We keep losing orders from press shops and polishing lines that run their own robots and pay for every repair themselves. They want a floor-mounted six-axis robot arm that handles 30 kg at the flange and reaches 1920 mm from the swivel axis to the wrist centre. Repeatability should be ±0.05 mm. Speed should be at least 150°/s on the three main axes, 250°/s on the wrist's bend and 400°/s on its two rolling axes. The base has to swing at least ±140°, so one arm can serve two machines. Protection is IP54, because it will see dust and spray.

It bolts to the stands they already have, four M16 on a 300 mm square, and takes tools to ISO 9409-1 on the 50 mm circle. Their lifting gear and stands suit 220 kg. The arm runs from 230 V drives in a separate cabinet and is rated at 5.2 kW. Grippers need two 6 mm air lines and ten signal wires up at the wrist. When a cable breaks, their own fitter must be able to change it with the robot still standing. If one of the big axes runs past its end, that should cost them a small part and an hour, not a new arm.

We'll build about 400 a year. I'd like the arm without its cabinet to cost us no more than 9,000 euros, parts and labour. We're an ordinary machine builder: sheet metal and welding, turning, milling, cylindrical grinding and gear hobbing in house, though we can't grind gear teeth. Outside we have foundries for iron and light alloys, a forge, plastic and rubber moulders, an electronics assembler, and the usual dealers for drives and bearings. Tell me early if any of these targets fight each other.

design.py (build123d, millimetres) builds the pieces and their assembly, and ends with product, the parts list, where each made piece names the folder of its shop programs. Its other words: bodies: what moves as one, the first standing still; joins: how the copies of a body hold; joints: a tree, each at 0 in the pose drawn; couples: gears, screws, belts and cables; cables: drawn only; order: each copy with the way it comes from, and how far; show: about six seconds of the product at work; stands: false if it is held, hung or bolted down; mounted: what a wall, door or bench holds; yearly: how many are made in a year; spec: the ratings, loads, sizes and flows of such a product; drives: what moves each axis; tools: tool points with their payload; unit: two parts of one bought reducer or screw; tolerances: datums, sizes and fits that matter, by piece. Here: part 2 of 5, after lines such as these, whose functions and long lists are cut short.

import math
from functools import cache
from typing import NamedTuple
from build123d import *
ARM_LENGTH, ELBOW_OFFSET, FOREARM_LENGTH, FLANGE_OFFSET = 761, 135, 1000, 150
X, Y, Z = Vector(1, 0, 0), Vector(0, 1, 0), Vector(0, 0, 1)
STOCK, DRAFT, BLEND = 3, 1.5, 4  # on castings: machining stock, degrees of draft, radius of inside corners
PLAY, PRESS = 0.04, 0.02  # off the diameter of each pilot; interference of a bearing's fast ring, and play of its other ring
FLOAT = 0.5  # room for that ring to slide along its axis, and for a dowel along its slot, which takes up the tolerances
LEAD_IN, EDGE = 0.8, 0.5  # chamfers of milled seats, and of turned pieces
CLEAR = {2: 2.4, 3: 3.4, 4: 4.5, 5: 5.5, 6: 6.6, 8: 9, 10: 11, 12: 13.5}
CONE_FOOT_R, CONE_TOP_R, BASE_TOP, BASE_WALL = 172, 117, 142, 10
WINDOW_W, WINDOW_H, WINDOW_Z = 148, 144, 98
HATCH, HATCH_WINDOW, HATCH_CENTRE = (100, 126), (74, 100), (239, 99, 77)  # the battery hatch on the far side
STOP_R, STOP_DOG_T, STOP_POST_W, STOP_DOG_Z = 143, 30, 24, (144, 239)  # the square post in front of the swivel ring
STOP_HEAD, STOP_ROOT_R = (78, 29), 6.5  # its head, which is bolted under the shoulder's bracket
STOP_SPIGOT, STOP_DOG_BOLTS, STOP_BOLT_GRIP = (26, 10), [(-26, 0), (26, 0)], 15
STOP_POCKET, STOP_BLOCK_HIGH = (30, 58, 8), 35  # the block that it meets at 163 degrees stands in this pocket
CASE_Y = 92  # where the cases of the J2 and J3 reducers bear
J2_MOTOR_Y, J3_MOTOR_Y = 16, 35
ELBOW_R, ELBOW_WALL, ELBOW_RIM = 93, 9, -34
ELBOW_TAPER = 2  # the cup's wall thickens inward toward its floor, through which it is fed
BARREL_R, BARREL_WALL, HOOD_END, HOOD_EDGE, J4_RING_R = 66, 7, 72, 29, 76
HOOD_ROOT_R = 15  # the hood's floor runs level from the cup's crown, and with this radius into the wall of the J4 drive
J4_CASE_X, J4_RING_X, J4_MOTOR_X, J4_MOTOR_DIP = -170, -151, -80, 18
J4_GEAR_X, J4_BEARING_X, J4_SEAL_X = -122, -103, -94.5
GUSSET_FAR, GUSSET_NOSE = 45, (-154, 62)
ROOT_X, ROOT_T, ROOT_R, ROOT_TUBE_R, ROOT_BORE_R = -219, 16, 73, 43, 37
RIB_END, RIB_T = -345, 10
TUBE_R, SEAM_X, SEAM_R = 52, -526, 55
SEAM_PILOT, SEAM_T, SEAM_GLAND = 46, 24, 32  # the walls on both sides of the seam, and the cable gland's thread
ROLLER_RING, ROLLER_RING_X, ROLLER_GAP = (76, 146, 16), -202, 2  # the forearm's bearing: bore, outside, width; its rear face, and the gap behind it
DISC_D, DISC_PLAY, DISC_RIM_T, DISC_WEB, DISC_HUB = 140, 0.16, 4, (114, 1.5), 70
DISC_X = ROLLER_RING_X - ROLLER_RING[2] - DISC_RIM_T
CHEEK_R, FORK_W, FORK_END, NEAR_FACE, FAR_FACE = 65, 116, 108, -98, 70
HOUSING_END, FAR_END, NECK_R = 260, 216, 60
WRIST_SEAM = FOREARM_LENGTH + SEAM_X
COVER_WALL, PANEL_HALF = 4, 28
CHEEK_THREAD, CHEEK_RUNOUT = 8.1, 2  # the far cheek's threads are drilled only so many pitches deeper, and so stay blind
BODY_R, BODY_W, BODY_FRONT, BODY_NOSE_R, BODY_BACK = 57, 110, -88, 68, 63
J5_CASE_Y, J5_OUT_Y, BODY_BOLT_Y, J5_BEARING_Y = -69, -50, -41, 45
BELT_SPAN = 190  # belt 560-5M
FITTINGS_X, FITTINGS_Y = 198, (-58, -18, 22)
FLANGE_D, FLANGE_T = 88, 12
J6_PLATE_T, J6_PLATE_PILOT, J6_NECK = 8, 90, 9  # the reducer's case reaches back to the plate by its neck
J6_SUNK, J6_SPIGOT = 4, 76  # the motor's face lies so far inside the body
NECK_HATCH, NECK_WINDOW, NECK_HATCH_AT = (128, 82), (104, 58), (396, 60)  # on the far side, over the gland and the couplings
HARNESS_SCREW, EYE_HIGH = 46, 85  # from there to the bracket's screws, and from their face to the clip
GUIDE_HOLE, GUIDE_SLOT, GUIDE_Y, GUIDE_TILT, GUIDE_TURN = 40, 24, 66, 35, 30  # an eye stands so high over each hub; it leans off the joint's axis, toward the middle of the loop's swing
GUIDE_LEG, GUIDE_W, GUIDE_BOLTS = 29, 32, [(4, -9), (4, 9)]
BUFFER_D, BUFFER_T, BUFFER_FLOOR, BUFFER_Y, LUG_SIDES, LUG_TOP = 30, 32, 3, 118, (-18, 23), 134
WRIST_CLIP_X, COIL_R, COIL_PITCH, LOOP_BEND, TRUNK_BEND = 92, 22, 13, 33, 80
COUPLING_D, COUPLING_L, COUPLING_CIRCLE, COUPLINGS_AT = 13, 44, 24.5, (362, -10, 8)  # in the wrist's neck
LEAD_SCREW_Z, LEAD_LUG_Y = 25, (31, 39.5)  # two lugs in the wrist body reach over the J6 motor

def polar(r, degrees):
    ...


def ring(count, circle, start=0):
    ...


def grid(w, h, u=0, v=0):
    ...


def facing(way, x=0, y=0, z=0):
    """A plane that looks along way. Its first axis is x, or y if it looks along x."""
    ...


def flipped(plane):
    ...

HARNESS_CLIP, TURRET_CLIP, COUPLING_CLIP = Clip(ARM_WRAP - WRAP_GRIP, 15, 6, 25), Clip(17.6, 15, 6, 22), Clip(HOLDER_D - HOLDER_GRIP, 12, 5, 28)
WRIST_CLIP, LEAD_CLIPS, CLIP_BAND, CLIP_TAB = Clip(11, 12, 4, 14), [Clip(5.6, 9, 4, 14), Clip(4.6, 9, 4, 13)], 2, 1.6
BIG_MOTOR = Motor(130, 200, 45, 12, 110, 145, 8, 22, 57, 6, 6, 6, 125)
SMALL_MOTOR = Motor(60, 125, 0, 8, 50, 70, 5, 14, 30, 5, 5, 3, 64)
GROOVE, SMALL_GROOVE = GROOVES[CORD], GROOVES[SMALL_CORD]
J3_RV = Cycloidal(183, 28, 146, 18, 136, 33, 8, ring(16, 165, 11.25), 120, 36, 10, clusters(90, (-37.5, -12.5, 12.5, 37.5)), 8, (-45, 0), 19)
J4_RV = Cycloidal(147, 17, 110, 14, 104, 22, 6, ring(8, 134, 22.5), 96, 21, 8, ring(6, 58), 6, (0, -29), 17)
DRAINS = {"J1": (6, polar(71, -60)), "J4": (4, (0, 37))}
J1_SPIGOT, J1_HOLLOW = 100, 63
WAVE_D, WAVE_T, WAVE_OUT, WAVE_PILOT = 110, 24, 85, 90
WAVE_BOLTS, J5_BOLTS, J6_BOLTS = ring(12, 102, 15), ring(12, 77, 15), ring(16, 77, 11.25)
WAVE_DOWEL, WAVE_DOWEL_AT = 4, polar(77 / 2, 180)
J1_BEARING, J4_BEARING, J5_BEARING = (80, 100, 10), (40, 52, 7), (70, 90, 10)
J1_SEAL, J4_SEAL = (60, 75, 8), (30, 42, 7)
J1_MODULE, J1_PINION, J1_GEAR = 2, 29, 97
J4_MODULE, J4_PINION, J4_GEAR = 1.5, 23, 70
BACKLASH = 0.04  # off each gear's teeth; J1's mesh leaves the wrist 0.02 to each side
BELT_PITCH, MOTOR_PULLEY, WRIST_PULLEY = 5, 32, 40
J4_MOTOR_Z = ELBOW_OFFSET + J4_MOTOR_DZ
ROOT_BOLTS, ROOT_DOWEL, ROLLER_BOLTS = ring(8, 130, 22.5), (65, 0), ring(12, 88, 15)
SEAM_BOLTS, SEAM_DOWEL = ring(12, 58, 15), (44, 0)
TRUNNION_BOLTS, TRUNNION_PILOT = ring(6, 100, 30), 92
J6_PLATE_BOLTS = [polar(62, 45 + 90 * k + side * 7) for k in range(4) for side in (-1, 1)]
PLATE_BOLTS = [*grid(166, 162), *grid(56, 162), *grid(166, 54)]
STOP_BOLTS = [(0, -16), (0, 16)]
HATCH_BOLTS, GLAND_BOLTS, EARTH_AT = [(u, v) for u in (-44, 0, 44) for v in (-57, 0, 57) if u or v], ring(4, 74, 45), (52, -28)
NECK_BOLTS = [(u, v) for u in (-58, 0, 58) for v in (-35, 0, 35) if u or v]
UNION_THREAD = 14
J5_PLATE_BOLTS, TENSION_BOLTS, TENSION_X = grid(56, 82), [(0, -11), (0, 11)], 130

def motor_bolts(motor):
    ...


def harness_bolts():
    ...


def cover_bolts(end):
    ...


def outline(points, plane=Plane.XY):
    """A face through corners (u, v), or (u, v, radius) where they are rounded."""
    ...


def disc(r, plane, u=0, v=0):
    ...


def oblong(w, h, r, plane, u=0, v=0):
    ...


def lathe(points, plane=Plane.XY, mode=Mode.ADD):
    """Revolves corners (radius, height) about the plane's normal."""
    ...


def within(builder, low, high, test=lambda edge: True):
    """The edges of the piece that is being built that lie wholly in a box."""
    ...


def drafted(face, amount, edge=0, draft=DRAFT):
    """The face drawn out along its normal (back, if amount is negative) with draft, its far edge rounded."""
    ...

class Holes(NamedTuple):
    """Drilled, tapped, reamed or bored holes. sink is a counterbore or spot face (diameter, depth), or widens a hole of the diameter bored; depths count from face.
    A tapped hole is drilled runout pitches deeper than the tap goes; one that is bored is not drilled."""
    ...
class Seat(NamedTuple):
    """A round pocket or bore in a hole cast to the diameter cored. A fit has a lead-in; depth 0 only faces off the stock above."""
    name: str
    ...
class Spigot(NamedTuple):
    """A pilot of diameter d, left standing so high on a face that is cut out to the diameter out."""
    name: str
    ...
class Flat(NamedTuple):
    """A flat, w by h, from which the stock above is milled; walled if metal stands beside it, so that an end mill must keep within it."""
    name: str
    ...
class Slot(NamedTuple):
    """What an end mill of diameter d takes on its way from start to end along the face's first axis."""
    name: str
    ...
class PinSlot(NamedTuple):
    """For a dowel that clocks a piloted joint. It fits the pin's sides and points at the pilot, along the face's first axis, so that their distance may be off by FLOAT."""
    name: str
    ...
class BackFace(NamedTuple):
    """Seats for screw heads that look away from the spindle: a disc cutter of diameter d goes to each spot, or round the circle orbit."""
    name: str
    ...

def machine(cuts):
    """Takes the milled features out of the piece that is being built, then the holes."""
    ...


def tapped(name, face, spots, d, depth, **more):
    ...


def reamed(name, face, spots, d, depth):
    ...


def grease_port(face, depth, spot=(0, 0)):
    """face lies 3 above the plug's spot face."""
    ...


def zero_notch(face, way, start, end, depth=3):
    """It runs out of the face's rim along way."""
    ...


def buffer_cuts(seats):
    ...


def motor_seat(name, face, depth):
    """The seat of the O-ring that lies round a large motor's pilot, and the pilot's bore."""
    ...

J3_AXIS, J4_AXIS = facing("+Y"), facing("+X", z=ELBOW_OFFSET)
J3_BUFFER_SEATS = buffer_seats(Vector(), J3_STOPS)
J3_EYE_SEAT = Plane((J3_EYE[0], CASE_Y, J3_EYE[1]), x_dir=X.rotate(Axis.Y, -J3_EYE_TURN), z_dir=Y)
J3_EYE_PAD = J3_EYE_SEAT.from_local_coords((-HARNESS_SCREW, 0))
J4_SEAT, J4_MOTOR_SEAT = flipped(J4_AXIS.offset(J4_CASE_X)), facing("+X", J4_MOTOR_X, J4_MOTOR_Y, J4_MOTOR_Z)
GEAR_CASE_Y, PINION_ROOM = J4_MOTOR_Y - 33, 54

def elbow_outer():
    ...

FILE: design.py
@cache
def elbow_rooms():
    """The cup with the reducer's room behind it, the J4 gear chamber, the hood, and the pocket in the gusset."""
    with BuildPart() as cup:
        floor, back, hole, room = J3_MOTOR_Y - STOCK, CASE_Y - J3_RV.body_t - 2, BIG_MOTOR.pilot / 2 - STOCK, J3_RV.pilot / 2 - STOCK
        r = ELBOW_R - ELBOW_WALL
        lathe([(0, ELBOW_RIM - 20), (r - 1, ELBOW_RIM - 20), (r + 0.5, ELBOW_RIM), (r + 0.5 - ELBOW_TAPER, floor, 3), (hole, floor), (hole, back), (room, back, 2),
               (room, CASE_Y + STOCK), (room - 2, CASE_Y + 25), (0, CASE_Y + 25)], J3_AXIS)
    with BuildPart() as gears:
        r = J4_RV.pilot / 2 - STOCK
        lathe([(0, J4_CASE_X - 30), (r, J4_CASE_X - 30), (r, J4_BEARING_X - 5, 3), (14, J4_BEARING_X - 5), (14, J4_MOTOR_X + 10), (0, J4_MOTOR_X + 10)], J4_AXIS)
        r = SMALL_MOTOR.pilot / 2 - STOCK
        lathe([(0, STOCK - PINION_ROOM), (r, STOCK - PINION_ROOM, 3), (r, 15), (0, 15)], J4_MOTOR_SEAT)
    with BuildPart() as hood:
        lathe([(0, J4_MOTOR_X + STOCK + 2), (BARREL_R - BARREL_WALL, J4_MOTOR_X + STOCK + 2, 4), (BARREL_R - BARREL_WALL, HOOD_END + 10), (0, HOOD_END + 10)], J4_AXIS)
        crown, wall = ELBOW_R + 0.5, J4_MOTOR_X + STOCK + 2
        extrude(disc(crown, J3_AXIS), 100, both=True, mode=Mode.SUBTRACT)
        extrude(outline([(J4_MOTOR_X, 0), (0, 0), (0, crown), (wall, crown, HOOD_ROOT_R), (wall, ELBOW_OFFSET), (J4_MOTOR_X, ELBOW_OFFSET)], Plane.XZ), 100, both=True, mode=Mode.SUBTRACT)
        top = ELBOW_OFFSET + HOOD_EDGE
        extrude(outline([(J4_MOTOR_X + STOCK + 2.5, 60), (HOOD_END + 10, 60), (HOOD_END + 10, top), (J4_MOTOR_X + STOCK + 2.5, top, 6)], Plane.XZ.offset(-ELBOW_RIM + 0.5)), 35)
    with BuildPart() as pocket:
        extrude(oblong(GUSSET_FAR - ELBOW_RIM - 16, 120, 4, facing("-X", -30, (GUSSET_FAR + ELBOW_RIM) / 2, GUSSET_NOSE[1] - 62)), 135)
        extrude(disc(ELBOW_R + 0.3, J3_AXIS), 100, both=True, mode=Mode.SUBTRACT)
    return [cup.part, gears.part, hood.part, pocket.part]


J3_SEAT, J3_MOTOR_SEAT = J3_AXIS.offset(CASE_Y), flipped(J3_AXIS.offset(J3_MOTOR_Y))
ELBOW_PORTS = [facing("-X", -ELBOW_R + 3, 63, 30), facing("+Y", J4_GEAR_X - 8, BARREL_R + 7, ELBOW_OFFSET), facing("-Y", -104, GEAR_CASE_Y - 2, J4_MOTOR_Z - 12)]
ELBOW_CUTS = [
    Seat("J3 case face", J3_SEAT, 2 * ELBOW_R + 2, cored=J3_RV.pilot - 8, above=STOCK),
    *buffer_cuts(J3_BUFFER_SEATS),
    zero_notch(facing("+X", ELBOW_R - 1), Y, CASE_Y - 10, CASE_Y + 3),
    Seat("harness pad", facing("+Y", *J3_EYE_PAD), 48, above=STOCK),
    Seat("J3 case pilot", J3_SEAT, J3_RV.pilot, 19, J3_RV.pilot - 2 * STOCK, True),
    tapped("J3 case", J3_SEAT, J3_RV.bolts, 8, 18),
    tapped("harness plate", J3_EYE_SEAT, harness_bolts(), 5, 11),
    grease_port(ELBOW_PORTS[1], 20.5),
    Seat("J3 motor face", J3_MOTOR_SEAT, 162, cored=BIG_MOTOR.pilot - 8, above=STOCK + 1),
    *motor_seat("J3 motor", J3_MOTOR_SEAT, 23),
    Flat("J4 motor face", facing("-Y", J4_MOTOR_X + 15, ELBOW_RIM - 1.5, J4_MOTOR_Z - 5), 30, 96, 68, True),
    tapped("J3 motor", J3_MOTOR_SEAT, motor_bolts(BIG_MOTOR), 8, 15),
    grease_port(ELBOW_PORTS[2], 19),
    Seat("J4 case face", J4_SEAT, 2 * J4_RING_R + 6, cored=J4_RV.pilot - 8, above=STOCK + 1),
    Seat("J4 case pilot", J4_SEAT, J4_RV.pilot, 15, J4_RV.pilot - 2 * STOCK, True),
    Seat("gear chamber", J4_SEAT.offset(-15), J4_RV.pilot - 1, J4_BEARING_X - J4_CASE_X - 21, J4_RV.pilot - 2 * STOCK),
    Seat("chamber floor", flipped(J4_AXIS.offset(J4_BEARING_X - 6)), J4_RV.pilot - 1, 4, 28),
    Seat("gear bearing", flipped(J4_AXIS.offset(J4_BEARING_X - 2)), J4_BEARING[1] + PRESS, J4_BEARING[2] + 2 + FLOAT, 28, True),
    Seat("relief", flipped(J4_AXIS.offset(J4_SEAL_X - 1)), J4_BEARING[1] - 4, 1, 28),
    Seat("lip seal", flipped(J4_AXIS.offset(J4_SEAL_X)), J4_SEAL[1], J4_SEAL[2], 28, True),
    Seat("sleeve passage", flipped(J4_AXIS.offset(J4_SEAL_X + J4_SEAL[2])), J4_SEAL[0] + 3, 14, 28),
    tapped("J4 case", J4_SEAT, J4_RV.bolts, J4_RV.screw, 13.5),
    zero_notch(J4_SEAT, Z, J4_RING_R - 3, J4_RING_R + 3),
    grease_port(ELBOW_PORTS[0], 30)._replace(sink=(14, 9)),
    Holes("J4 motor pilot", J4_MOTOR_SEAT, [(0, 0)], 0, PINION_ROOM, "bore", (SMALL_MOTOR.pilot, PINION_ROOM)),
    Holes("J4 motor O-ring", J4_MOTOR_SEAT, [(0, 0)], 0, SMALL_GROOVE[1], "widen", (SMALL_MOTOR.pilot + 2 * SMALL_GROOVE[0], SMALL_GROOVE[1]), bored=SMALL_MOTOR.pilot),
    tapped("J4 motor", J4_MOTOR_SEAT, motor_bolts(SMALL_MOTOR), 5, 10),
]


@cache
def make_elbow_housing():
    with BuildPart() as elbow:
        add(elbow_outer())
        add(elbow_rooms(), mode=Mode.SUBTRACT)
        machine(ELBOW_CUTS)
    return elbow.part


# ======================================================================== forearm tube

ALONG = facing("+X")
ROOT_FRONT = ROOT_X - ROOT_T


@cache
def tube_outer():
    with BuildPart() as ribs:
        for turn in range(0, 360, 90):
            blade = outline([(30, -RIB_T / 2 - 1), (ROOT_R + 2, -RIB_T / 2 + 0.5), (ROOT_R + 2, RIB_T / 2 - 0.5), (30, RIB_T / 2 + 1)] if turn % 180 else
                            [(30, -RIB_T / 2), (ROOT_R + 2, -RIB_T / 2), (ROOT_R + 2, RIB_T / 2), (30, RIB_T / 2)], ALONG.offset(ROOT_FRONT + 5))
            extrude(blade.rotate(Axis.X, turn), RIB_END - ROOT_FRONT - 20)
        lathe([(0, ROOT_FRONT + 5), (ROOT_R - 1, ROOT_FRONT + 5), (ROOT_R - 1, ROOT_FRONT - 8, 10), (TUBE_R + 2, RIB_END + 40, 200), (TUBE_R - 1, RIB_END - 15), (0, RIB_END - 15)], ALONG, Mode.INTERSECT)
    with BuildPart() as tube:
        root, seam, r = ROOT_X + STOCK, SEAM_X - STOCK, ROOT_R + 2
        lathe([(0, root + 3), (ROOT_R, root + 3), (ROOT_R, ROOT_FRONT - 1.5, 1.5), (ROOT_TUBE_R, ROOT_FRONT - 6, 4), (ROOT_TUBE_R, RIB_END + 8, 6), (TUBE_R, RIB_END, 4),
               (TUBE_R - 0.5, RIB_END - 60, 800), (SEAM_R, seam - 3), (0, seam - 3)], ALONG)
        extrude(outline([(root, -r), (root + 1.5, 0), (root, r), (seam, r), (seam - 1.5, 0), (seam, -r)], Plane.XZ), r, both=True, mode=Mode.INTERSECT)  # draft from the parting
        add(ribs.part)
    return tube.part


@cache
def tube_rooms():
    with BuildPart() as room:
        hole = SEAM_PILOT / 2 - STOCK
        lathe([(0, ROOT_X + 35), (ROOT_BORE_R, ROOT_X + 35), (ROOT_BORE_R, RIB_END, 10), (TUBE_R - 6, RIB_END - 14, 10), (SEAM_R - 6.5, SEAM_X + SEAM_T + 2, 6), (hole, SEAM_X + SEAM_T + 2),
               (hole, SEAM_X - 35), (0, SEAM_X - 35)], ALONG)
    return room.part


ROOT_SEAT, SEAM_SEAT = ALONG.offset(ROOT_X), flipped(ALONG.offset(SEAM_X))
TUBE_CUTS = [
    Seat("root face", ROOT_SEAT, 2 * ROOT_R + 4, cored=2 * ROOT_BORE_R - 2, above=STOCK + 2),
    Seat("disc pilot", ROOT_SEAT, DISC_D, ROOT_X - DISC_X, 2 * ROOT_BORE_R - 2, True),
    Seat("room for the hub's screws", ALONG.offset(DISC_X), 2 * ROOT_BORE_R + 3, 8, 2 * ROOT_BORE_R - 2),
    BackFace("root screw seats", ALONG.offset(ROOT_FRONT), 48, 6, ring(8, 2 * ROOT_R + 12, 22.5)),
    Holes("root screws", ALONG.offset(DISC_X), ROOT_BOLTS, CLEAR[6], DISC_X - ROOT_FRONT + 3),
    reamed("root dowel", ALONG.offset(DISC_X), [ROOT_DOWEL], 4, 8.5),
    Seat("seam face", SEAM_SEAT, 2 * SEAM_R + 4, cored=SEAM_PILOT - 8, above=STOCK + 2),
    Seat("seam pilot", SEAM_SEAT, SEAM_PILOT, SEAM_T + 3, SEAM_PILOT - 2 * STOCK, True),
    BackFace("seam screw seats", SEAM_SEAT.offset(-SEAM_T), 40, 8, orbit=34),
    Holes("seam screws", SEAM_SEAT, SEAM_BOLTS, CLEAR[6], SEAM_T + 1),
    reamed("seam dowel", SEAM_SEAT, [SEAM_DOWEL], 6, 9),
    zero_notch(ROOT_SEAT, Z, ROOT_R - 5, ROOT_R + 3),
    Holes("weep hole", facing("-Z", SEAM_X + SEAM_T + 8, 0, -SEAM_R), [(0, 0)], 4, 10),
]


@cache
def make_forearm_tube():
    with BuildPart() as tube:
        add(tube_outer())
        add(tube_rooms(), mode=Mode.SUBTRACT)
        machine(TUBE_CUTS)
    return tube.part


# ======================================================================== wrist housing, covers and wrist body

def cheek_outline(half, end, plane, nose=0):
    """Round about the J5 axis, and crowned at the rear."""
    return outline([(nose - half, half, half), (nose - half, -half, half), (end - half * 0.2, -half, half * 0.32), (end + half * 0.03, 0, half * 1.8), (end - half * 0.2, half, half * 0.32)], plane)


GLAND_PITCH = 1.5
GLAND_CORE = SEAM_GLAND - GLAND_PITCH - 2 * STOCK
NECK_HATCH_SEAT = facing("+Y", *NECK_HATCH_AT)
COUPLING_CLIP_SEAT = Plane(Vector(COUPLINGS_AT) - (0, COUPLING_CLIP.bore / 2 + CLIP_BAND, COUPLING_CLIP.reach), -Z, Y)


@cache
def housing_outer():
    near, far, half = NEAR_FACE - STOCK - 1, FAR_FACE + STOCK + 1, FORK_W / 2
    plan = outline([(-80, near), (HOUSING_END + 10, near), (HOUSING_END + 10, 22), (FAR_END + 4, far), (-80, far), (-80, half), (FORK_END, half, 25), (FORK_END, -half, 25), (-80, -half)])
    with BuildPart() as housing:
        add([drafted(plan, way * (CHEEK_R + 5), draft=1) for way in (1, -1)])
        extrude(cheek_outline(CHEEK_R, HOUSING_END, Plane.XZ), 120, both=True, mode=Mode.INTERSECT)
        fillet(within(housing, (-80, -half - 2, -70), (FORK_END + 2, half + 2, 70), lambda e: abs(e.center().Z) > 10 and (e @ 0 - e @ 1).cross(Z).length > 10), 2.5)  # the fork's edges
        lathe([(0, FAR_END), (NECK_R, FAR_END), (NECK_R - 1, WRIST_SEAM - 120, 1500), (SEAM_R - 0.2, WRIST_SEAM + STOCK + 4), (0, WRIST_SEAM + STOCK + 6)], ALONG)
        fillet(housing.edges(Select.NEW), BLEND)
        pad = oblong(NECK_HATCH[0] + 3, 32, 3, Plane.XY, NECK_HATCH_AT[0], NECK_HATCH_AT[1] + STOCK + 1 - 16)  # of the hatch
        add([drafted(pad, way * (NECK_HATCH[1] / 2 + 1), 2, 1) for way in (1, -1)])
    return housing.part


@cache
def housing_rooms():
    """The motor bay with its windows and the neck."""
    near, far, half = NEAR_FACE + 13, FAR_FACE - 13, FORK_W / 2
    with BuildPart() as bay:
        plan = [(64, near, 4), (HOUSING_END + 10, near), (HOUSING_END + 10, 10), (FAR_END + 6, far, 10), (FORK_END + 8, far, 6), (FORK_END + 8, -half - 8, 30), (64, -half - 8, 4)]
        extrude(outline(plan), CHEEK_R, both=True)
        extrude(cheek_outline(CHEEK_R - 7, HOUSING_END - 15, Plane.XZ), 120, both=True, mode=Mode.INTERSECT)
        lathe([(0, FAR_END - 10), (NECK_R - 7, FAR_END - 10), (NECK_R - 7, WRIST_SEAM - 120, 1500), (SEAM_R - 6, WRIST_SEAM - SEAM_T, 6), (GLAND_CORE / 2, WRIST_SEAM - SEAM_T, 4),
               (GLAND_CORE / 2, WRIST_SEAM + 40), (0, WRIST_SEAM + 40)], ALONG)
        extrude(oblong(80, 66, 6, facing("-Y", BELT_SPAN + 5, near + 5)), 40)
        extrude(oblong(68, 72, 10, facing("+Y", BELT_SPAN - 28, far - 5)), 40)
        extrude(oblong(*NECK_WINDOW, 10, NECK_HATCH_SEAT.offset(-30)), 55)
        lathe([(0, -28), (10.5, -28), (7, 2), (0, 2)], COUPLING_CLIP_SEAT, Mode.SUBTRACT)
    with BuildPart() as bores:
        lathe([(0, NEAR_FACE - 25), (WAVE_D / 2 - STOCK, NEAR_FACE - 25), (WAVE_D / 2 - STOCK, J5_CASE_Y - STOCK, 3), (WAVE_PILOT / 2 - STOCK, J5_CASE_Y - STOCK), (WAVE_PILOT / 2 - STOCK, FAR_FACE + 25), (0, FAR_FACE + 25)], facing("+Y"))
    return [bay.part, bores.part]


NEAR_SEAT, FAR_SEAT, J5_SEAT = facing("-Y", y=NEAR_FACE), facing("+Y", y=FAR_FACE), facing("-Y", y=J5_CASE_Y)
J5_MOTOR_SEAT, NECK_SEAT = facing("-Y", BELT_SPAN, NEAR_FACE), ALONG.offset(WRIST_SEAM)
FITTING_TOP, FITTING_SINK = facing("+Z", FITTINGS_X, 0, CHEEK_R + 1), 2.6
SPIGOT_END, GLAND_FACE = NECK_SEAT.offset(4), NECK_SEAT.offset(2 - SEAM_T)
WRIST_CLIP_SEAT = Plane((WRIST_CLIP_X, FAR_FACE, COIL_R - WRIST_CLIP.reach), -Z, Y)
HOUSING_CUTS = [
    Flat("belt cover face", facing("-Y", (HOUSING_END - CHEEK_R) / 2, NEAR_FACE), HOUSING_END + CHEEK_R + 6, 2 * CHEEK_R + 4, STOCK + 2),
    Seat("J5 case room", NEAR_SEAT, WAVE_D + 1, J5_CASE_Y - NEAR_FACE - 6, WAVE_D - 2 * STOCK),
    Seat("J5 case face", J5_SEAT.offset(6), WAVE_D + 1, 6, WAVE_PILOT - 2 * STOCK),
    Seat("J5 case pilot", J5_SEAT, WAVE_PILOT, 13, WAVE_PILOT - 2 * STOCK, True),
    tapped("J5 case", J5_SEAT, WAVE_BOLTS, 4, 13),
    tapped("belt cover", NEAR_SEAT, cover_bolts(HOUSING_END), 4, 9.5),
    tapped("tension block", facing("-Y", TENSION_X, NEAR_FACE), TENSION_BOLTS, 4, 9.5),
    tapped("J5 motor plate", J5_MOTOR_SEAT, J5_PLATE_BOLTS, 5, 15),
    Flat("cable cover face", facing("+Y", (FAR_END - CHEEK_R) / 2 + 5, FAR_FACE), FAR_END + CHEEK_R + 16, 2 * CHEEK_R + 4, STOCK + 2),
    Seat("trunnion pilot", FAR_SEAT, TRUNNION_PILOT, 13, WAVE_PILOT - 2 * STOCK, True),
    tapped("trunnion", FAR_SEAT, TRUNNION_BOLTS, 4, CHEEK_THREAD, runout=CHEEK_RUNOUT),
    tapped("cable cover", FAR_SEAT, cover_bolts(FAR_END), 4, CHEEK_THREAD, runout=CHEEK_RUNOUT),
    tapped("cable clip", WRIST_CLIP_SEAT, [(0, 0)], WRIST_CLIP.screw, 9.5),
    Flat("hatch face", NECK_HATCH_SEAT, NECK_HATCH[0] + 6, NECK_HATCH[1] + 6, STOCK + 2),
    tapped("hatch", NECK_HATCH_SEAT, NECK_BOLTS, 4, 8.5),
    tapped("couplings' clip", COUPLING_CLIP_SEAT.offset(2), [(0, 0)], COUPLING_CLIP.screw, 12.5, sink=(16, 2)),
    Seat("spigot end", SPIGOT_END, 2 * SEAM_R + 4, cored=GLAND_CORE - 2, above=STOCK + 2),
    Seat("gland bore", SPIGOT_END, SEAM_GLAND - GLAND_PITCH, SEAM_T + 5, GLAND_CORE),
    BackFace("gland seat", GLAND_FACE, 28, 4, orbit=17),
    tapped("cable gland", SPIGOT_END, [(0, 0)], SEAM_GLAND, SEAM_T + 6, fine=GLAND_PITCH, bored=SEAM_GLAND - GLAND_PITCH),
    Spigot("seam pilot", NECK_SEAT, SEAM_PILOT - PLAY, 4, 2 * SEAM_R + 4),
    tapped("seam screws", NECK_SEAT, SEAM_BOLTS, 6, 16),
    reamed("seam dowel", NECK_SEAT, [SEAM_DOWEL], 6, 8),
    zero_notch(facing("+Z", z=CHEEK_R), Y, FORK_W / 2 - 2, FORK_W / 2 + 6),
    tapped("user socket", FITTING_TOP, [(0, FITTINGS_Y[0])], 16, 13, sink=(22, FITTING_SINK), fine=1.5),
    tapped("air fittings", FITTING_TOP, [(0, y) for y in FITTINGS_Y[1:]], UNION_THREAD, 12, sink=(22, FITTING_SINK), fine=1),
]


@cache
def make_wrist_housing():
    with BuildPart() as housing:
        add(housing_outer())
        add(housing_rooms(), mode=Mode.SUBTRACT)
        machine(HOUSING_CUTS)
    return housing.part


class Cover(NamedTuple):
    """Its rim lies on z = 0, with the J5 axis at the origin."""
    end: int
    skirt: int
    height: int
    screw_seat: int
    relief: tuple = ()  # diameter and depth of what is milled out about the axis


BELT_COVER, CABLE_COVER = Cover(HOUSING_END, 17, 46, 17), Cover(FAR_END, 14, 30, 13, (111, 6.5))
COVER_STOCK = 2


def cover_sections(cover, wall):
    """Rim, top of the skirt, and panel."""
    rows = [(CHEEK_R - wall, cover.end - wall, -COVER_STOCK, 0), (CHEEK_R - wall - 0.6, cover.end - wall - 0.6, cover.skirt - wall / 2, 0),
            (PANEL_HALF - wall / 2, cover.end - 34 - wall / 2, cover.height - wall, -6)]
    return [cheek_outline(half, end, Plane.XY.offset(z), nose) for half, end, z, nose in rows]


@cache
def cover_outer(cover):
    with BuildPart() as outer:
        loft(cover_sections(cover, 0), ruled=True)
        fillet([e for e in outer.edges() if e.bounding_box().size.Z < 0.1 and e.center().Z > 0], 5)
    return outer.part


@cache
def cover_room(cover):
    with BuildPart() as room:
        loft(cover_sections(cover, COVER_WALL), ruled=True)
        for spot in cover_bolts(cover.end):  # bosses of the screws
            boss = 4.5 if spot[0] < 0 else 7
            lathe([(0, -COVER_STOCK - 2), (boss, -COVER_STOCK - 2), (boss + 1.5, cover.height), (0, cover.height)], facing("+Z", *spot), Mode.SUBTRACT)
    return room.part


def cover_cuts(cover):
    return [Flat("rim", facing("-Z", (cover.end - CHEEK_R) / 2), cover.end + CHEEK_R + 6, 2 * CHEEK_R + 4, COVER_STOCK + 2),
            Holes("screws", facing("+Z", z=cover.screw_seat + 12), cover_bolts(cover.end), CLEAR[4], cover.screw_seat + 13, sink=(8, 12)),
            *([Seat("room for the trunnion", facing("-Z"), *cover.relief, cover.relief[0] - 10)] if cover.relief else [])]


@cache
def make_belt_cover():
    with BuildPart() as cover:
        add(cover_outer(BELT_COVER))
        add(cover_room(BELT_COVER), mode=Mode.SUBTRACT)
        machine(cover_cuts(BELT_COVER))
    return cover.part


@cache
def make_cable_cover():
    with BuildPart() as cover:
        add(cover_outer(CABLE_COVER))
        add(cover_room(CABLE_COVER), mode=Mode.SUBTRACT)
        machine(cover_cuts(CABLE_COVER))
    return cover.part


@cache
def body_outer():
    front = BODY_FRONT - STOCK - 1
    with BuildPart() as body:
        add([drafted(oblong(170, BODY_W + 1, 0, Plane.XY, front + 85), way * (BODY_R + 5), draft=1) for way in (1, -1)])
        extrude(outline([(front - 5, -BODY_R), (BODY_BACK, -BODY_R, BODY_R), (BODY_BACK, BODY_R, BODY_R), (front - 5, BODY_R)], Plane.XZ), 80, both=True, mode=Mode.INTERSECT)
        fillet([e for e in body.edges() if e.bounding_box().size.X > 20], 8)
        lathe([(0, front - 5), (BODY_NOSE_R - 3, front - 5), (BODY_NOSE_R + 18, front + 50), (BODY_NOSE_R + 18, 70), (0, 70)], ALONG, Mode.INTERSECT)
        fillet([e for face in body.faces().filter_by(GeomType.CONE) for e in face.edges() if e.bounding_box().size.X > 2], 10)
    return body.part


@cache
def body_rooms():
    with BuildPart() as room:
        r, hole = BODY_R - 7, J5_BEARING[1] / 2 - 5
        lathe([(0, BODY_BOLT_Y + 2), (r, BODY_BOLT_Y + 2, 5), (r, 40, 5), (hole, 40), (hole, 80), (0, 80)], facing("+Y"))
        extrude(oblong(80, 2 * r - 2, 18, facing("-X")), -BODY_FRONT - 16)
        extrude(disc(J6_PLATE_PILOT / 2 - STOCK, facing("-X", BODY_FRONT + 20)), 50)
        extrude(oblong(SMALL_MOTOR.frame + 6, SMALL_MOTOR.frame + 6, 12, ALONG), BODY_FRONT + J6_SUNK + SMALL_MOTOR.length + 3)  # for the motor's tail
        low, top = LEAD_LUG_Y
        for side in (-1, 1):
            extrude(oblong(LEAD_CLIPS[0].wide, 40, 3, facing("+Y", 0, low, side * (LEAD_SCREW_Z + 15))), top + STOCK - low, mode=Mode.SUBTRACT)
    return room.part


BODY_FACE = BODY_W / 2 - 1
J6_SEAT, BODY_NEAR, BODY_FAR = facing("-X", BODY_FRONT), facing("-Y", y=-BODY_FACE), facing("+Y", y=BODY_FACE)

BODY_CUTS = [
    Flat("J6 face", J6_SEAT, BODY_W + 6, 2 * BODY_R + 4, STOCK + 2),
    Seat("J6 plate pilot", J6_SEAT, J6_PLATE_PILOT, J6_SUNK + 1, J6_PLATE_PILOT - 2 * STOCK, True),
    tapped("J6 plate", J6_SEAT, J6_PLATE_BOLTS, 5, 13.5),
    zero_notch(J6_SEAT, Y, BODY_FACE, BODY_FACE + 5),
    Seat("J5 output face", BODY_NEAR, WAVE_OUT + 8, above=2),
    Seat("J5 output pilot", BODY_NEAR, WAVE_OUT, BODY_FACE + J5_OUT_Y, 0, True),
    Holes("J5 output screws", facing("-Y", y=J5_OUT_Y), J5_BOLTS, CLEAR[4], 12),
    reamed("J5 output dowel", facing("-Y", y=J5_OUT_Y), [WAVE_DOWEL_AT], WAVE_DOWEL, 7),
    zero_notch(BODY_FAR, Z, BODY_R - 5, BODY_R + 3, 5),
    Seat("bearing face", BODY_FAR, J5_BEARING[1] + 6, cored=J5_BEARING[1] - 10, above=2),
    Seat("bearing", BODY_FAR, J5_BEARING[1] - PRESS, BODY_FACE - J5_BEARING_Y, J5_BEARING[1] - 10, True),
    Seat("shoulder and lugs", facing("+Y", y=J5_BEARING_Y), J5_BEARING[1] - 4, J5_BEARING_Y - LEAD_LUG_Y[1], 2 * LEAD_SCREW_Z - 14),
    tapped("lead clips", facing("+Y", y=LEAD_LUG_Y[1]), [(0, -LEAD_SCREW_Z), (0, LEAD_SCREW_Z)], 4, 10.5),
    Holes("screw seats", facing("+Y", y=BODY_BOLT_Y + 4), J5_BOLTS, 0, 4, sink=(8.5, 4)),
]


@cache
def make_wrist_body():
    with BuildPart() as body:
        add(body_outer())
        add(body_rooms(), mode=Mode.SUBTRACT)
        machine(BODY_CUTS)
    return body.part



KEY_SEAT = {6: 2.8, 5: 2.3}  # depth of the keyway in the hub, DIN 6885
GRIND = 0.15


def keyway(motor, start, end):
    r = motor.shaft / 2
    extrude(oblong(r + KEY_SEAT[motor.key], motor.key, 0, Plane.XY.offset(start), (r + KEY_SEAT[motor.key]) / 2), end - start, mode=Mode.SUBTRACT)


def tooth_gaps(module, teeth, start, end):
    """Cuts involute gaps of 20 degrees, with a tooth on the x axis."""
    pitch_r = module * teeth / 2
    base, root, out = pitch_r * math.cos(math.radians(20)), pitch_r - 1.25 * module, pitch_r + 1.1 * module

    def flank(r, side):
        involute = lambda radius: math.tan(a := math.acos(min(base / radius, 1))) - a
        half = (math.pi * module / 2 + BACKLASH) / (2 * pitch_r) + involute(r) - involute(pitch_r)
        return polar(r, 180 / teeth + side * math.degrees(half))

    low = max(base, root + 0.2 * module)
    with BuildSketch(Plane.XY.offset(start)) as gap:
        with BuildLine():
            for side in (-1, 1):
                Spline([flank(low + (out - low) * k / 4, side) for k in range(5)])
            Polyline(flank(low, -1), flank(root, -1), flank(root, 1), flank(low, 1))
            Line(flank(out, -1), flank(out, 1))
        make_face()
    cutter = extrude(gap.sketch, end - start, dir=(0, 0, 1), mode=Mode.PRIVATE)
    add([Rot(0, 0, k * 360 / teeth) * cutter for k in range(teeth)], mode=Mode.SUBTRACT, clean=False)


class Turned(NamedTuple):
    """A piece for the lathe: steps (diameter, from z, to z) outside and inside, in rising z. Each free corner is chamfered; nose is a cone (a side, long) at the high end instead,
    and root a radius at the foot of the last step."""
    outside: list
    inside: list = []
    nose: tuple = ()
    root: float = 0

    @staticmethod
    def side(steps, sign, edge=EDGE):
        corners = []
        for k, (d, start, end) in enumerate(steps):
            r = d / 2
            free = [not 0 <= n < len(steps) or sign * (d - steps[n][0]) > 2 * edge for n in (k - 1, k + 1)]
            corners += [(r - sign * edge, start), (r, start + edge)] if free[0] else [(r, start)]
            corners += [(r, end - edge), (r - sign * edge, end)] if free[1] else [(r, end)]
        return corners

    def corners(self):
        """Outside and inside, each from the low end to the high end."""
        outside, (d, _, end) = self.side(self.outside, 1), self.outside[-1]
        if self.nose:
            outside[-2:] = [(d / 2, end - self.nose[1]), (d / 2 - self.nose[0], end)]
        if self.root:
            outside[-3] = (*outside[-3], self.root)
        return outside, self.side(self.inside, -1)

    def build(self):
        outside, inside = self.corners()
        lathe(outside + (inside[::-1] or [(0, outside[-1][1]), (0, outside[0][1])]))


def tip(module, teeth):
    return module * (teeth + 2)


def top_of(piece):
    return facing("+Z", z=piece.outside[-1][2])


# Gears: z = 0 is the face toward the reducer. Pinions and pulleys: z = 0 bears on the shaft's collar.
# The teeth run at 12 m/s, so no quench may follow their last cut: they are finish-hobbed in bar of 30 HRC, not carburised and ground.
# At peak torque, with the dynamic load, their flanks bear 560 MPa (J1) and 440 MPa (J4) of the 700 that this steel endures
J1_GEAR_Z, J1_SLEEVE_D, J1_GEAR_BOLTS = 251, 124, ring(6, 106)
J1_GEAR_BLANK = Turned([(tip(J1_MODULE, J1_GEAR), 0, 20), (J1_BEARING[0] + 5, 20, 24), (J1_BEARING[0] + PRESS, 24, 34)], [(J1_SLEEVE_D, 0, 3), (64, 3, 34)])
J1_GEAR_CUTS = [Holes("sleeve screws", facing("+Z", z=20), J1_GEAR_BOLTS, CLEAR[6], 18, sink=(11, 7)), Holes("lightening", facing("+Z", z=20), ring(6, 156, 30), 0, 20.5, sink=(22, 20.5))]
J1_PINION_BLANK = Turned([(36, 0, 23), (tip(J1_MODULE, J1_PINION), 23, 45), (34, 45, 53)], [(BIG_MOTOR.shaft, 0, 53)])
J4_SLEEVE_D, J4_GEAR_BOLTS = 66, ring(6, 55)
J4_GEAR_BLANK = Turned([(tip(J4_MODULE, J4_GEAR), 0, 12), (J4_BEARING[0] + 3, 12, 19), (J4_BEARING[0] + PRESS, 19, 26)], [(J4_SLEEVE_D, 0, 2), (33, 2, 26)])
J4_GEAR_CUTS = [Holes("sleeve screws", facing("+Z", z=12), J4_GEAR_BOLTS, CLEAR[4], 11, sink=(8, 4.5))]
J4_PINION_BLANK = Turned([(26, 0, 24), (tip(J4_MODULE, J4_PINION), 24, 38)], [(SMALL_MOTOR.shaft, 0, 38)])


@cache
def make_j1_gear():
    with BuildPart() as gear:
        J1_GEAR_BLANK.build()
        machine(J1_GEAR_CUTS)
        tooth_gaps(J1_MODULE, J1_GEAR, *J1_GEAR_BLANK.outside[0][1:])
    return gear.part


@cache
def make_j1_pinion():
    with BuildPart() as pinion:
        J1_PINION_BLANK.build()
        keyway(BIG_MOTOR, *J1_PINION_BLANK.inside[0][1:])
        tooth_gaps(J1_MODULE, J1_PINION, *J1_PINION_BLANK.outside[1][1:])
    return pinion.part


@cache
def make_j4_gear():
    with BuildPart() as gear:
        J4_GEAR_BLANK.build()
        machine(J4_GEAR_CUTS)
        tooth_gaps(J4_MODULE, J4_GEAR, *J4_GEAR_BLANK.outside[0][1:])
    return gear.part


@cache
def make_j4_pinion():
    with BuildPart() as pinion:
        J4_PINION_BLANK.build()
        keyway(SMALL_MOTOR, *J4_PINION_BLANK.inside[0][1:])
        tooth_gaps(J4_MODULE, J4_PINION, *J4_PINION_BLANK.outside[1][1:])
    return pinion.part


def pulley_d(teeth):
    return round(teeth * BELT_PITCH / math.pi - 1.14, 2)  # HTD 5M: the cords run 0.57 above the tips


GROOVE_W, GROOVE_DEPTH, BELT_W, BELT_T, BELT_Y = 3.3, 2.1, 12, 1.7, -115.5
MOTOR_PULLEY_BLANK = Turned([(28, 0, 10), (pulley_d(MOTOR_PULLEY) + 6, 10, 12), (pulley_d(MOTOR_PULLEY), 12, 26)], [(SMALL_MOTOR.shaft, 0, 26)])
WRIST_PULLEY_BLANK = Turned([(28, 0, 8), (pulley_d(WRIST_PULLEY), 8, 22), (pulley_d(WRIST_PULLEY) + 6, 22, 24)], [(SMALL_MOTOR.shaft, 0, 24)])


def belt_grooves(teeth, start, end):
    floor = pulley_d(teeth) / 2 - GROOVE_DEPTH
    groove = extrude(outline([(floor, GROOVE_W / 2, GROOVE_W / 2), (floor, -GROOVE_W / 2, GROOVE_W / 2), (floor + 4, -GROOVE_W / 2), (floor + 4, GROOVE_W / 2)], Plane.XY.offset(start)),
                     end - start, mode=Mode.PRIVATE)
    add([Rot(0, 0, k * 360 / teeth) * groove for k in range(teeth)], mode=Mode.SUBTRACT, clean=False)


@cache
def make_motor_pulley():
    with BuildPart() as pulley:
        MOTOR_PULLEY_BLANK.build()
        keyway(SMALL_MOTOR, *MOTOR_PULLEY_BLANK.inside[0][1:])
        belt_grooves(MOTOR_PULLEY, *MOTOR_PULLEY_BLANK.outside[2][1:])
    return pulley.part


@cache
def make_wrist_pulley():
    with BuildPart() as pulley:
        WRIST_PULLEY_BLANK.build()
        keyway(SMALL_MOTOR, *WRIST_PULLEY_BLANK.inside[0][1:])
        belt_grooves(WRIST_PULLEY, *WRIST_PULLEY_BLANK.outside[1][1:])
    return pulley.part


CABLE_TUBE_Z, CABLE_TUBE_BOLTS = BASE_TOP - 5 - 6, ring(4, 84, 45)
CABLE_TUBE = Turned([(94, 0, 6), (J1_HOLLOW - PLAY, 6, 18), (J1_SEAL[0], 18, 176)], [(50, 0, 176)], (2.25, 6))  # the nose opens the seal's lip, DIN 3760
CABLE_TUBE_CUTS = [Holes("carrier screws", facing("-Z"), CABLE_TUBE_BOLTS, CLEAR[5], 7)]
SLEEVE_HEAD, SLEEVE_BORE, J4_HOLLOW = 34, 25, 31  # the head is bonded, which also seals it, and shut in between disc and carrier; the step behind it centres the disc
CABLE_SLEEVE = Turned([(SLEEVE_HEAD - PRESS, 0, 7), (J4_HOLLOW - PRESS, 7, 22), (J4_SEAL[0], 22, 124)], [(SLEEVE_BORE, 0, 124)], (1.3, 4))
# z = 0 lies on the reducer's case, which the skirt covers; it is the ring at the forearm's root. The pilots of case and bearing are ground together.
ROLLER_SEAT_Z = J4_CASE_X - J4_RV.t - ROLLER_RING_X
ROLLER_FLANGE_T, ROLLER_PILOT, SKIRT_Z, CASE_SCREW_Z = ROLLER_SEAT_Z - ROLLER_GAP, 4, 0.5 - J4_RV.t, 6
ROLLER_FLANGE = Turned([(2 * J4_RING_R, SKIRT_Z, ROLLER_FLANGE_T), (108, ROLLER_FLANGE_T, ROLLER_SEAT_Z), (ROLLER_RING[0] - PRESS, ROLLER_SEAT_Z, ROLLER_SEAT_Z + ROLLER_PILOT)],
                       [(J4_RV.d + PRESS, SKIRT_Z, 0), (J4_RV.out + 6, 0, 6), (DISC_HUB + 1.5, 6, ROLLER_SEAT_Z + ROLLER_PILOT)])
J4_DRAIN_PORT = facing("+Y", 0, J4_RING_R, 5.5)
ROLLER_FLANGE_CUTS = [Holes("case screws", facing("+Z", z=ROLLER_FLANGE_T), J4_RV.bolts, CLEAR[6], ROLLER_FLANGE_T + 0.5, sink=(11, ROLLER_FLANGE_T - CASE_SCREW_Z)),
                      tapped("bearing", facing("+Z", z=ROLLER_SEAT_Z), ROLLER_BOLTS, 5, 11.5),
                      Holes("drain way", J4_DRAIN_PORT, [(0, 0)], DRAINS["J4"][0], J4_RING_R - J4_RV.out / 2), tapped("drain plug", J4_DRAIN_PORT, [(0, 0)], 6, 9)]
# The hub reaches through the forearm's bearing to the carrier. The web is a diaphragm: it passes J4's torque (21 MPa at the peak), and yields to the bearing's tilt (120 MPa at 1200 N m)
DISC_T, WEB_Z = J4_CASE_X - J4_RV.out_z - DISC_X, DISC_RIM_T - DISC_WEB[1]
SLEEVE_Z = DISC_T - CABLE_SLEEVE.outside[0][2]
OUTPUT_DISC = Turned([(DISC_D - DISC_PLAY, 0, DISC_RIM_T), (DISC_HUB, DISC_RIM_T, DISC_T)], [(DISC_WEB[0], 0, WEB_Z), (SLEEVE_BORE, WEB_Z, SLEEVE_Z), (SLEEVE_HEAD, SLEEVE_Z, DISC_T)], root=2)
OUTPUT_DISC_CUTS = [Holes("carrier screws", top_of(OUTPUT_DISC), J4_RV.out_bolts, CLEAR[J4_RV.out_screw], DISC_T - WEB_Z + 0.5), reamed("carrier dowel", top_of(OUTPUT_DISC), [(J4_RV.dowel_at[0], -J4_RV.dowel_at[1])], J4_RV.dowel, 9),
                    Holes("forearm screws", facing("-Z"), ROOT_BOLTS, CLEAR[6], DISC_RIM_T + 0.5), reamed("forearm dowel", facing("-Z"), [ROOT_DOWEL], 4, DISC_RIM_T + 0.5)]
# The trunnion's pilot has play, so that it finds the bearing's centre before its screws are tightened.
TRUNNION = Turned([(108, 0, 5), (TRUNNION_PILOT - 0.2, 5, 15), (J5_BEARING[0] + 5, 15, 20 - FLOAT), (J5_BEARING[0] - PRESS, 20 - FLOAT, 30)], [(60, 0, 30)])
TRUNNION_CUTS = [Holes("cheek screws", facing("-Z"), TRUNNION_BOLTS, CLEAR[4], 6)]
# The square flange at the wrist body's front. The motor bears on z = 0, and the reducer on its face. Each of their pilots has an O-ring's seat.
J6_RIM, J6_FLOOR = J6_SUNK + J6_PLATE_T, 8
J6_PLATE = Turned([(J6_PLATE_PILOT - PLAY, 0, J6_SUNK), (2 * BODY_NOSE_R, J6_SUNK, J6_RIM)],
                  [(SMALL_MOTOR.pilot + 2 * SMALL_GROOVE[0], 0, SMALL_GROOVE[1]), (SMALL_MOTOR.pilot, SMALL_GROOVE[1], J6_FLOOR),
                   (J6_SPIGOT, J6_FLOOR, J6_RIM - SMALL_GROOVE[1]), (J6_SPIGOT + 2 * SMALL_GROOVE[0], J6_RIM - SMALL_GROOVE[1], J6_RIM)])
J6_PLATE_CUTS = [*(Slot("side", Plane((*polar(half + 10, turn), J6_RIM), (*polar(1, turn + 90), 0), Z), 20, -42, 42, J6_PLATE_T + 0.5) for turn, half in zip(range(0, 360, 90), (BODY_W / 2, BODY_R) * 2)),
                 Holes("body screws", facing("-Z", z=J6_SUNK), J6_PLATE_BOLTS, CLEAR[5], J6_PLATE_T + 0.5), tapped("case", facing("-Z", z=J6_SUNK), WAVE_BOLTS, 4, J6_PLATE_T + 1.5),
                 tapped("motor", facing("-Z"), motor_bolts(SMALL_MOTOR), 5, J6_FLOOR + 2)]
# ISO 9409-1, size 50: recess 31.5 H7 for a spigot 6 long, M6 and a 6 H7 pin hole on a circle of 50
FLANGE_SPIGOT, FLANGE_RECESS_Z = 60, FLANGE_T - 6.5
TOOL_FLANGE = Turned([(FLANGE_SPIGOT - PLAY, -3, 0), (FLANGE_D, 0, FLANGE_T)], [(7, -3, FLANGE_RECESS_Z), (31.5, FLANGE_RECESS_Z, FLANGE_T)])
TOOL_FLANGE_CUTS = [Holes("output screws", top_of(TOOL_FLANGE), J6_BOLTS, CLEAR[4], FLANGE_T + 1, sink=(8, 4.2)),
                    tapped("tool", top_of(TOOL_FLANGE), ring(8, 50)[1:], 6, 9), reamed("tool pin", top_of(TOOL_FLANGE), ring(8, 50)[:1], 6, 8),
                    PinSlot("output dowel", top_of(TOOL_FLANGE), WAVE_DOWEL_AT, WAVE_DOWEL, FLANGE_T + 0.5), zero_notch(top_of(TOOL_FLANGE), X, FLANGE_D / 2 - 1, FLANGE_D / 2 + 3),
                    tapped("oil port", facing("+Z", z=FLANGE_RECESS_Z), [(0, 0)], 8, FLANGE_T, fine=1)]
# The buffers are cups that the arm's horns crush in an overrun, and that are then changed. The level arm with 30 kg, rotor included, brings 1110 J to J2's stop and 470 J to J3's.
# J2's cup folds at about 65 kN over 18 mm, J3's at 28 kN over 20. The lugs then bear 210 MPa (iron) and 15 MPa (aluminium); the motors' peak torques, 24 and 13 kN, leave the cups whole
BUFFER = Turned([(BUFFER_D, 0, BUFFER_T)])
SHOULDER_CUP, ELBOW_CUP = (Holes("cup", top_of(BUFFER), [(0, 0)], CLEAR[6], BUFFER_T + 1, sink=(BUFFER_D - 2 * wall, BUFFER_T - BUFFER_FLOOR)) for wall in (3.5, 2))


def turned_piece(blank, cuts=()):
    with BuildPart() as piece:
        blank.build()
        machine(cuts)
    return piece.part


@cache
def make_cable_tube():
    return turned_piece(CABLE_TUBE, CABLE_TUBE_CUTS)


@cache
def make_cable_sleeve():
    return turned_piece(CABLE_SLEEVE)


@cache
def make_bearing_flange():
    return turned_piece(ROLLER_FLANGE, ROLLER_FLANGE_CUTS)


@cache
def make_output_disc():
    return turned_piece(OUTPUT_DISC, OUTPUT_DISC_CUTS)


@cache
def make_trunnion():
    return turned_piece(TRUNNION, TRUNNION_CUTS)


@cache
def make_j6_motor_plate():
    return turned_piece(J6_PLATE, J6_PLATE_CUTS)


@cache
def make_tool_flange():
    return turned_piece(TOOL_FLANGE, TOOL_FLANGE_CUTS)


@cache
def make_shoulder_buffer():
    return turned_piece(BUFFER, [SHOULDER_CUP])


@cache
def make_elbow_buffer():
    return turned_piece(BUFFER, [ELBOW_CUP])



STOP_BLOCK = (STOP_POCKET[0] - 0.2, STOP_POCKET[1] - 0.2, STOP_BLOCK_HIGH)
STOP_BLOCK_CUTS = [Holes("screws", facing("+Z", z=STOP_BLOCK_HIGH), STOP_BOLTS, CLEAR[12], STOP_BLOCK_HIGH + 1)]
TENSION_BLOCK, PUSH_SCREW_Z = (12, 32, 10), 4.5
TENSION_BLOCK_CUTS = [Holes("screws", facing("+Z", z=TENSION_BLOCK[2]), TENSION_BOLTS, CLEAR[4], TENSION_BLOCK[2] + 1),
                      tapped("push screw", facing("-X", -TENSION_BLOCK[0] / 2, 0, PUSH_SCREW_Z), [(0, 0)], 4, TENSION_BLOCK[0] + 2)]


# The stop dog lies flat, with the face that bears on the turret at y = 0.
DOG_LENGTH, DOG_FACE = STOP_DOG_Z[1] - STOP_DOG_Z[0], facing("+Y", z=STOP_DOG_T / 2)
STOP_DOG_CUTS = [Spigot("pilot", DOG_FACE, STOP_SPIGOT[0] - PLAY, STOP_SPIGOT[1], STOP_HEAD[0] + 10),
                 Holes("screws", flipped(DOG_FACE).offset(STOP_HEAD[1] + 1), STOP_DOG_BOLTS, CLEAR[12], STOP_HEAD[1] + 2, sink=(20, STOP_HEAD[1] + 1 - STOP_BOLT_GRIP))]


def stop_dog_outline(top=STOP_SPIGOT[1]):
    half = [(STOP_POST_W / 2, -DOG_LENGTH, 0), (STOP_POST_W / 2, -STOP_HEAD[1], STOP_ROOT_R), (STOP_HEAD[0] / 2, -STOP_HEAD[1], 0), (STOP_HEAD[0] / 2, top, 0)]
    return outline(half + [(-x, y, r) for x, y, r in half[::-1]])


@cache
def make_stop_dog():
    """J1's peak torque puts 16 kN on the post, and 200 MPa in its root. In an overrun it bends there at 43 to 52 kN, takes up the loaded arm's 1400 J in 42 degrees, and is then changed:
    its two screws come out downward, and it drops off its pilot beside the cone. The pilot bears 200 MPa, and the nearer screw takes 61 kN of the 67 to which it is drawn up."""
    with BuildPart() as dog:
        extrude(stop_dog_outline(), STOP_DOG_T)
        machine(STOP_DOG_CUTS)
    return dog.part


def stop_block_outline():
    return oblong(*STOP_BLOCK[:2], 10, Plane.XY)


@cache
def make_stop_block():
    """The pocket's wall takes 60 kN, more than the dog gives, and the screws its tilt: 38 kN on the nearer one, which is drawn up to 60."""
    with BuildPart() as block:
        extrude(stop_block_outline(), STOP_BLOCK_HIGH)
        machine(STOP_BLOCK_CUTS)
    return block.part


@cache
def make_tension_block():
    with BuildPart() as block:
        Box(*TENSION_BLOCK, align=(Align.CENTER, Align.CENTER, Align.MIN))
        machine(TENSION_BLOCK_CUTS)
    return block.part


J5_PLATE, J5_PLATE_T, TENSION_TRAVEL = (88, 96), 6, 5
J5_PLATE_CUTS = [Seat("motor pilot", facing("-Z"), SMALL_MOTOR.pilot, J5_PLATE_T + 0.5, SMALL_MOTOR.pilot - 2, True),
                 tapped("motor", facing("-Z"), motor_bolts(SMALL_MOTOR), 5, J5_PLATE_T + 2)]


def j5_plate_sketch():
    with BuildSketch() as sketch:
        RectangleRounded(*J5_PLATE, 5)
        Circle(J5_PLATE_CUTS[0].cored / 2, mode=Mode.SUBTRACT)
        with Locations(*J5_PLATE_BOLTS):
            SlotCenterToCenter(TENSION_TRAVEL, 6, mode=Mode.SUBTRACT)
    return sketch.sketch


@cache
def make_j5_motor_plate():
    with BuildPart() as plate:
        extrude(j5_plate_sketch(), J5_PLATE_T)
        machine(J5_PLATE_CUTS)
    return plate.part


HARNESS_T, HARNESS_BEND, HARNESS_W, EYE_RIM_R, GUIDE_TOE = 3, 3, 36, 30, -4
# The harness plate is an angle whose foot lies on z = 0. Its upright carries a clip round the z axis.
UPRIGHT_X, HARNESS_TOE = -HARNESS_CLIP.bore / 2 - CLIP_BAND, -HARNESS_SCREW - 8
UPRIGHT, UPRIGHT_FOOT = facing("+X", UPRIGHT_X - HARNESS_T), HARNESS_T + HARNESS_BEND
EYE_CLIP_SEAT = Plane((UPRIGHT_X, HARNESS_CLIP.reach, EYE_HIGH), Y, X)


def harness_foot_sketch():
    heel = UPRIGHT_X - UPRIGHT_FOOT
    with BuildSketch() as sketch:
        add(outline([(heel, -HARNESS_W / 2), (heel, HARNESS_W / 2), (HARNESS_TOE, HARNESS_W / 2, 6), (HARNESS_TOE, -HARNESS_W / 2, 6)]))
        with Locations(*harness_bolts()):
            Circle(CLEAR[5] / 2, mode=Mode.SUBTRACT)
    return sketch.sketch


def harness_upright_sketch():
    half, side, top = HARNESS_W / 2, HARNESS_CLIP.reach + 10, EYE_HIGH + 10
    with BuildSketch() as sketch:
        add(outline([(-half, UPRIGHT_FOOT), (half, UPRIGHT_FOOT), (half, top - 50, 10), (side, top - 20, 10), (side, top, 6), (-half, top, 6)]))
        with Locations((HARNESS_CLIP.reach, EYE_HIGH)):
            Circle(CLEAR[HARNESS_CLIP.screw] / 2, mode=Mode.SUBTRACT)
    return sketch.sketch


@cache
def make_harness_plate():
    with BuildPart() as plate:
        extrude(harness_foot_sketch(), HARNESS_T, dir=Z)
        revolve(oblong(HARNESS_W, HARNESS_T, 0, facing("+X", UPRIGHT_X - UPRIGHT_FOOT, 0, HARNESS_T / 2)), Axis((UPRIGHT_X - UPRIGHT_FOOT, 0, UPRIGHT_FOOT), -Y), 90)
        extrude(UPRIGHT * harness_upright_sketch(), HARNESS_T, dir=X)
    return plate.part


# The eye's underside. Its plane falls toward +x, where it is bent down to the upright; GUIDE_NECK is where that bend begins.
GUIDE_EYE = Plane((0, 0, GUIDE_Y), X.rotate(Axis.Y, GUIDE_TILT), Z.rotate(Axis.Y, GUIDE_TILT))
GUIDE_KNEE = GUIDE_EYE.from_local_coords((GUIDE_LEG / math.cos(math.radians(GUIDE_TILT)), 0))
GUIDE_NECK = GUIDE_EYE.to_local_coords(GUIDE_KNEE).X - HARNESS_BEND * math.tan(math.radians(45 - GUIDE_TILT / 2))


def guide_eye_sketch():
    """A ring for the bush, with a slot by which the bundle is laid in."""
    half = [(-EYE_RIM_R, EYE_RIM_R, EYE_RIM_R), (14, EYE_RIM_R, 15), (GUIDE_NECK - 3, GUIDE_W / 2, 0), (GUIDE_NECK, GUIDE_W / 2, 0)]
    with BuildSketch() as sketch:
        add(outline(half + [(x, -y, r) for x, y, r in half[::-1]]))
        Circle(GUIDE_HOLE / 2, mode=Mode.SUBTRACT)
        Rectangle(2 * EYE_RIM_R, GUIDE_SLOT, align=(Align.MAX, Align.CENTER), mode=Mode.SUBTRACT)
        fillet([v for v in sketch.vertices() if v.X < 0 and abs(abs(v.Y) - GUIDE_SLOT / 2) < 0.01], 2)
    return sketch.sketch


@cache
def make_hose_guide():
    """It stands on a hub of the lower arm, and leads the bundle across the joint's axis without gripping it. Its screws are driven through the eye."""
    t, r = HARNESS_T, HARNESS_BEND
    under, over = (GUIDE_EYE.from_local_coords((GUIDE_NECK - 2, 0, z)) for z in (0, t))
    section = [(GUIDE_TOE, 0), (GUIDE_TOE, t), (GUIDE_LEG, t, r), (GUIDE_LEG, GUIDE_KNEE.Z, r), (under.X, under.Z), (over.X, over.Z),
               (GUIDE_LEG + t, GUIDE_KNEE.Z + t * math.tan(math.radians(45 - GUIDE_TILT / 2)), r + t), (GUIDE_LEG + t, 0, r + t)]
    with BuildPart() as guide:
        extrude(outline(section, Plane.XZ), GUIDE_W / 2, both=True)
        with Locations(*GUIDE_BOLTS):
            Hole(CLEAR[5] / 2, 2 * t)
        extrude(GUIDE_EYE * guide_eye_sketch(), t, dir=GUIDE_EYE.z_dir)
    return guide.part


# Connector plate and hatch: z = 0 is the inner face. Cut-outs and holes for heavy-duty connectors of size 16B, with room between them for the hoods' levers.
PLATE, PLATE_T, GASKET_T, GASKET_SQUEEZE = (184, 180), 5, 2, 0.4
SOCKETS, SOCKET_CUTOUT, SOCKET_BOLTS = [(0, -18), (0, 42)], (86, 35), (103, 32)
AIR_INLETS = [(-24, -60), (24, -60)]
PLATE_FACE = facing("+Z", z=PLATE_T)
PLATE_CUTS = [tapped("connectors", PLATE_FACE, [p for at in SOCKETS for p in grid(*SOCKET_BOLTS, *at)], 4, PLATE_T + 2),
              tapped("air inlets", PLATE_FACE, AIR_INLETS, UNION_THREAD, PLATE_T + 2, fine=1)]
HATCH_T, STANDOFF_D, STANDOFF_L, STANDOFF_THREAD = 3, 4.2, 10, 6
BOARD, BOARD_T, BOARD_V, BOARD_HOLES = (60, 38), 1.6, -28, grid(52, 30)
CELL_D, CELL_L, CELLS_V = 14.5, 50, 22
CLAMP_T, CLAMP_W, CLAMP_FOOT, CLAMP_PITCH = 1, 30, 26, 44
CLAMP_BOLTS = [(0, CELLS_V + s * CLAMP_PITCH / 2) for s in (-1, 1)]
STANDOFFS = [(u, BOARD_V + v) for u, v in BOARD_HOLES] + CLAMP_BOLTS
HATCH_CUTS = [Holes("standoffs", facing("+Z", z=HATCH_T), STANDOFFS, STANDOFF_D, HATCH_T + 1)]
GLAND_D, GLAND_T, ENTRY_HOOD = 86, 4, (60, 16)


def lid_sketch(size, bolts, screw, window=None):
    with BuildSketch() as sketch:
        RectangleRounded(*size, 6)
        if window:
            RectangleRounded(*window, 10, mode=Mode.SUBTRACT)
        with Locations(*bolts):
            Circle(CLEAR[screw] / 2, mode=Mode.SUBTRACT)
    return sketch.sketch


def connector_plate_sketch():
    with BuildSketch() as sketch:
        add(lid_sketch(PLATE, PLATE_BOLTS, 5))
        with Locations(*SOCKETS):
            RectangleRounded(*SOCKET_CUTOUT, 2, mode=Mode.SUBTRACT)
    return sketch.sketch


@cache
def make_connector_plate():
    with BuildPart() as plate:
        extrude(connector_plate_sketch(), PLATE_T)
        machine(PLATE_CUTS)
    return plate.part


def gasket_sketch():
    return lid_sketch(PLATE, PLATE_BOLTS, 5, (WINDOW_W, WINDOW_H))


@cache
def make_gasket():
    with BuildPart() as gasket:
        extrude(gasket_sketch(), GASKET_T)
    return gasket.part


def hatch_sketch():
    return lid_sketch(HATCH, HATCH_BOLTS, 4)


@cache
def make_battery_hatch():
    with BuildPart() as hatch:
        extrude(hatch_sketch(), HATCH_T)
        machine(HATCH_CUTS)
    return hatch.part


def hatch_gasket_sketch():
    return lid_sketch(HATCH, HATCH_BOLTS, 4, (HATCH_WINDOW[0] + 2, HATCH_WINDOW[1] + 2))


@cache
def make_hatch_gasket():
    with BuildPart() as gasket:
        extrude(hatch_gasket_sketch(), GASKET_T)
    return gasket.part


def neck_hatch_sketch():
    return lid_sketch(NECK_HATCH, NECK_BOLTS, 4)


@cache
def make_neck_hatch():
    with BuildPart() as hatch:
        extrude(neck_hatch_sketch(), HATCH_T)
    return hatch.part


def neck_gasket_sketch():
    return lid_sketch(NECK_HATCH, NECK_BOLTS, 4, NECK_WINDOW)
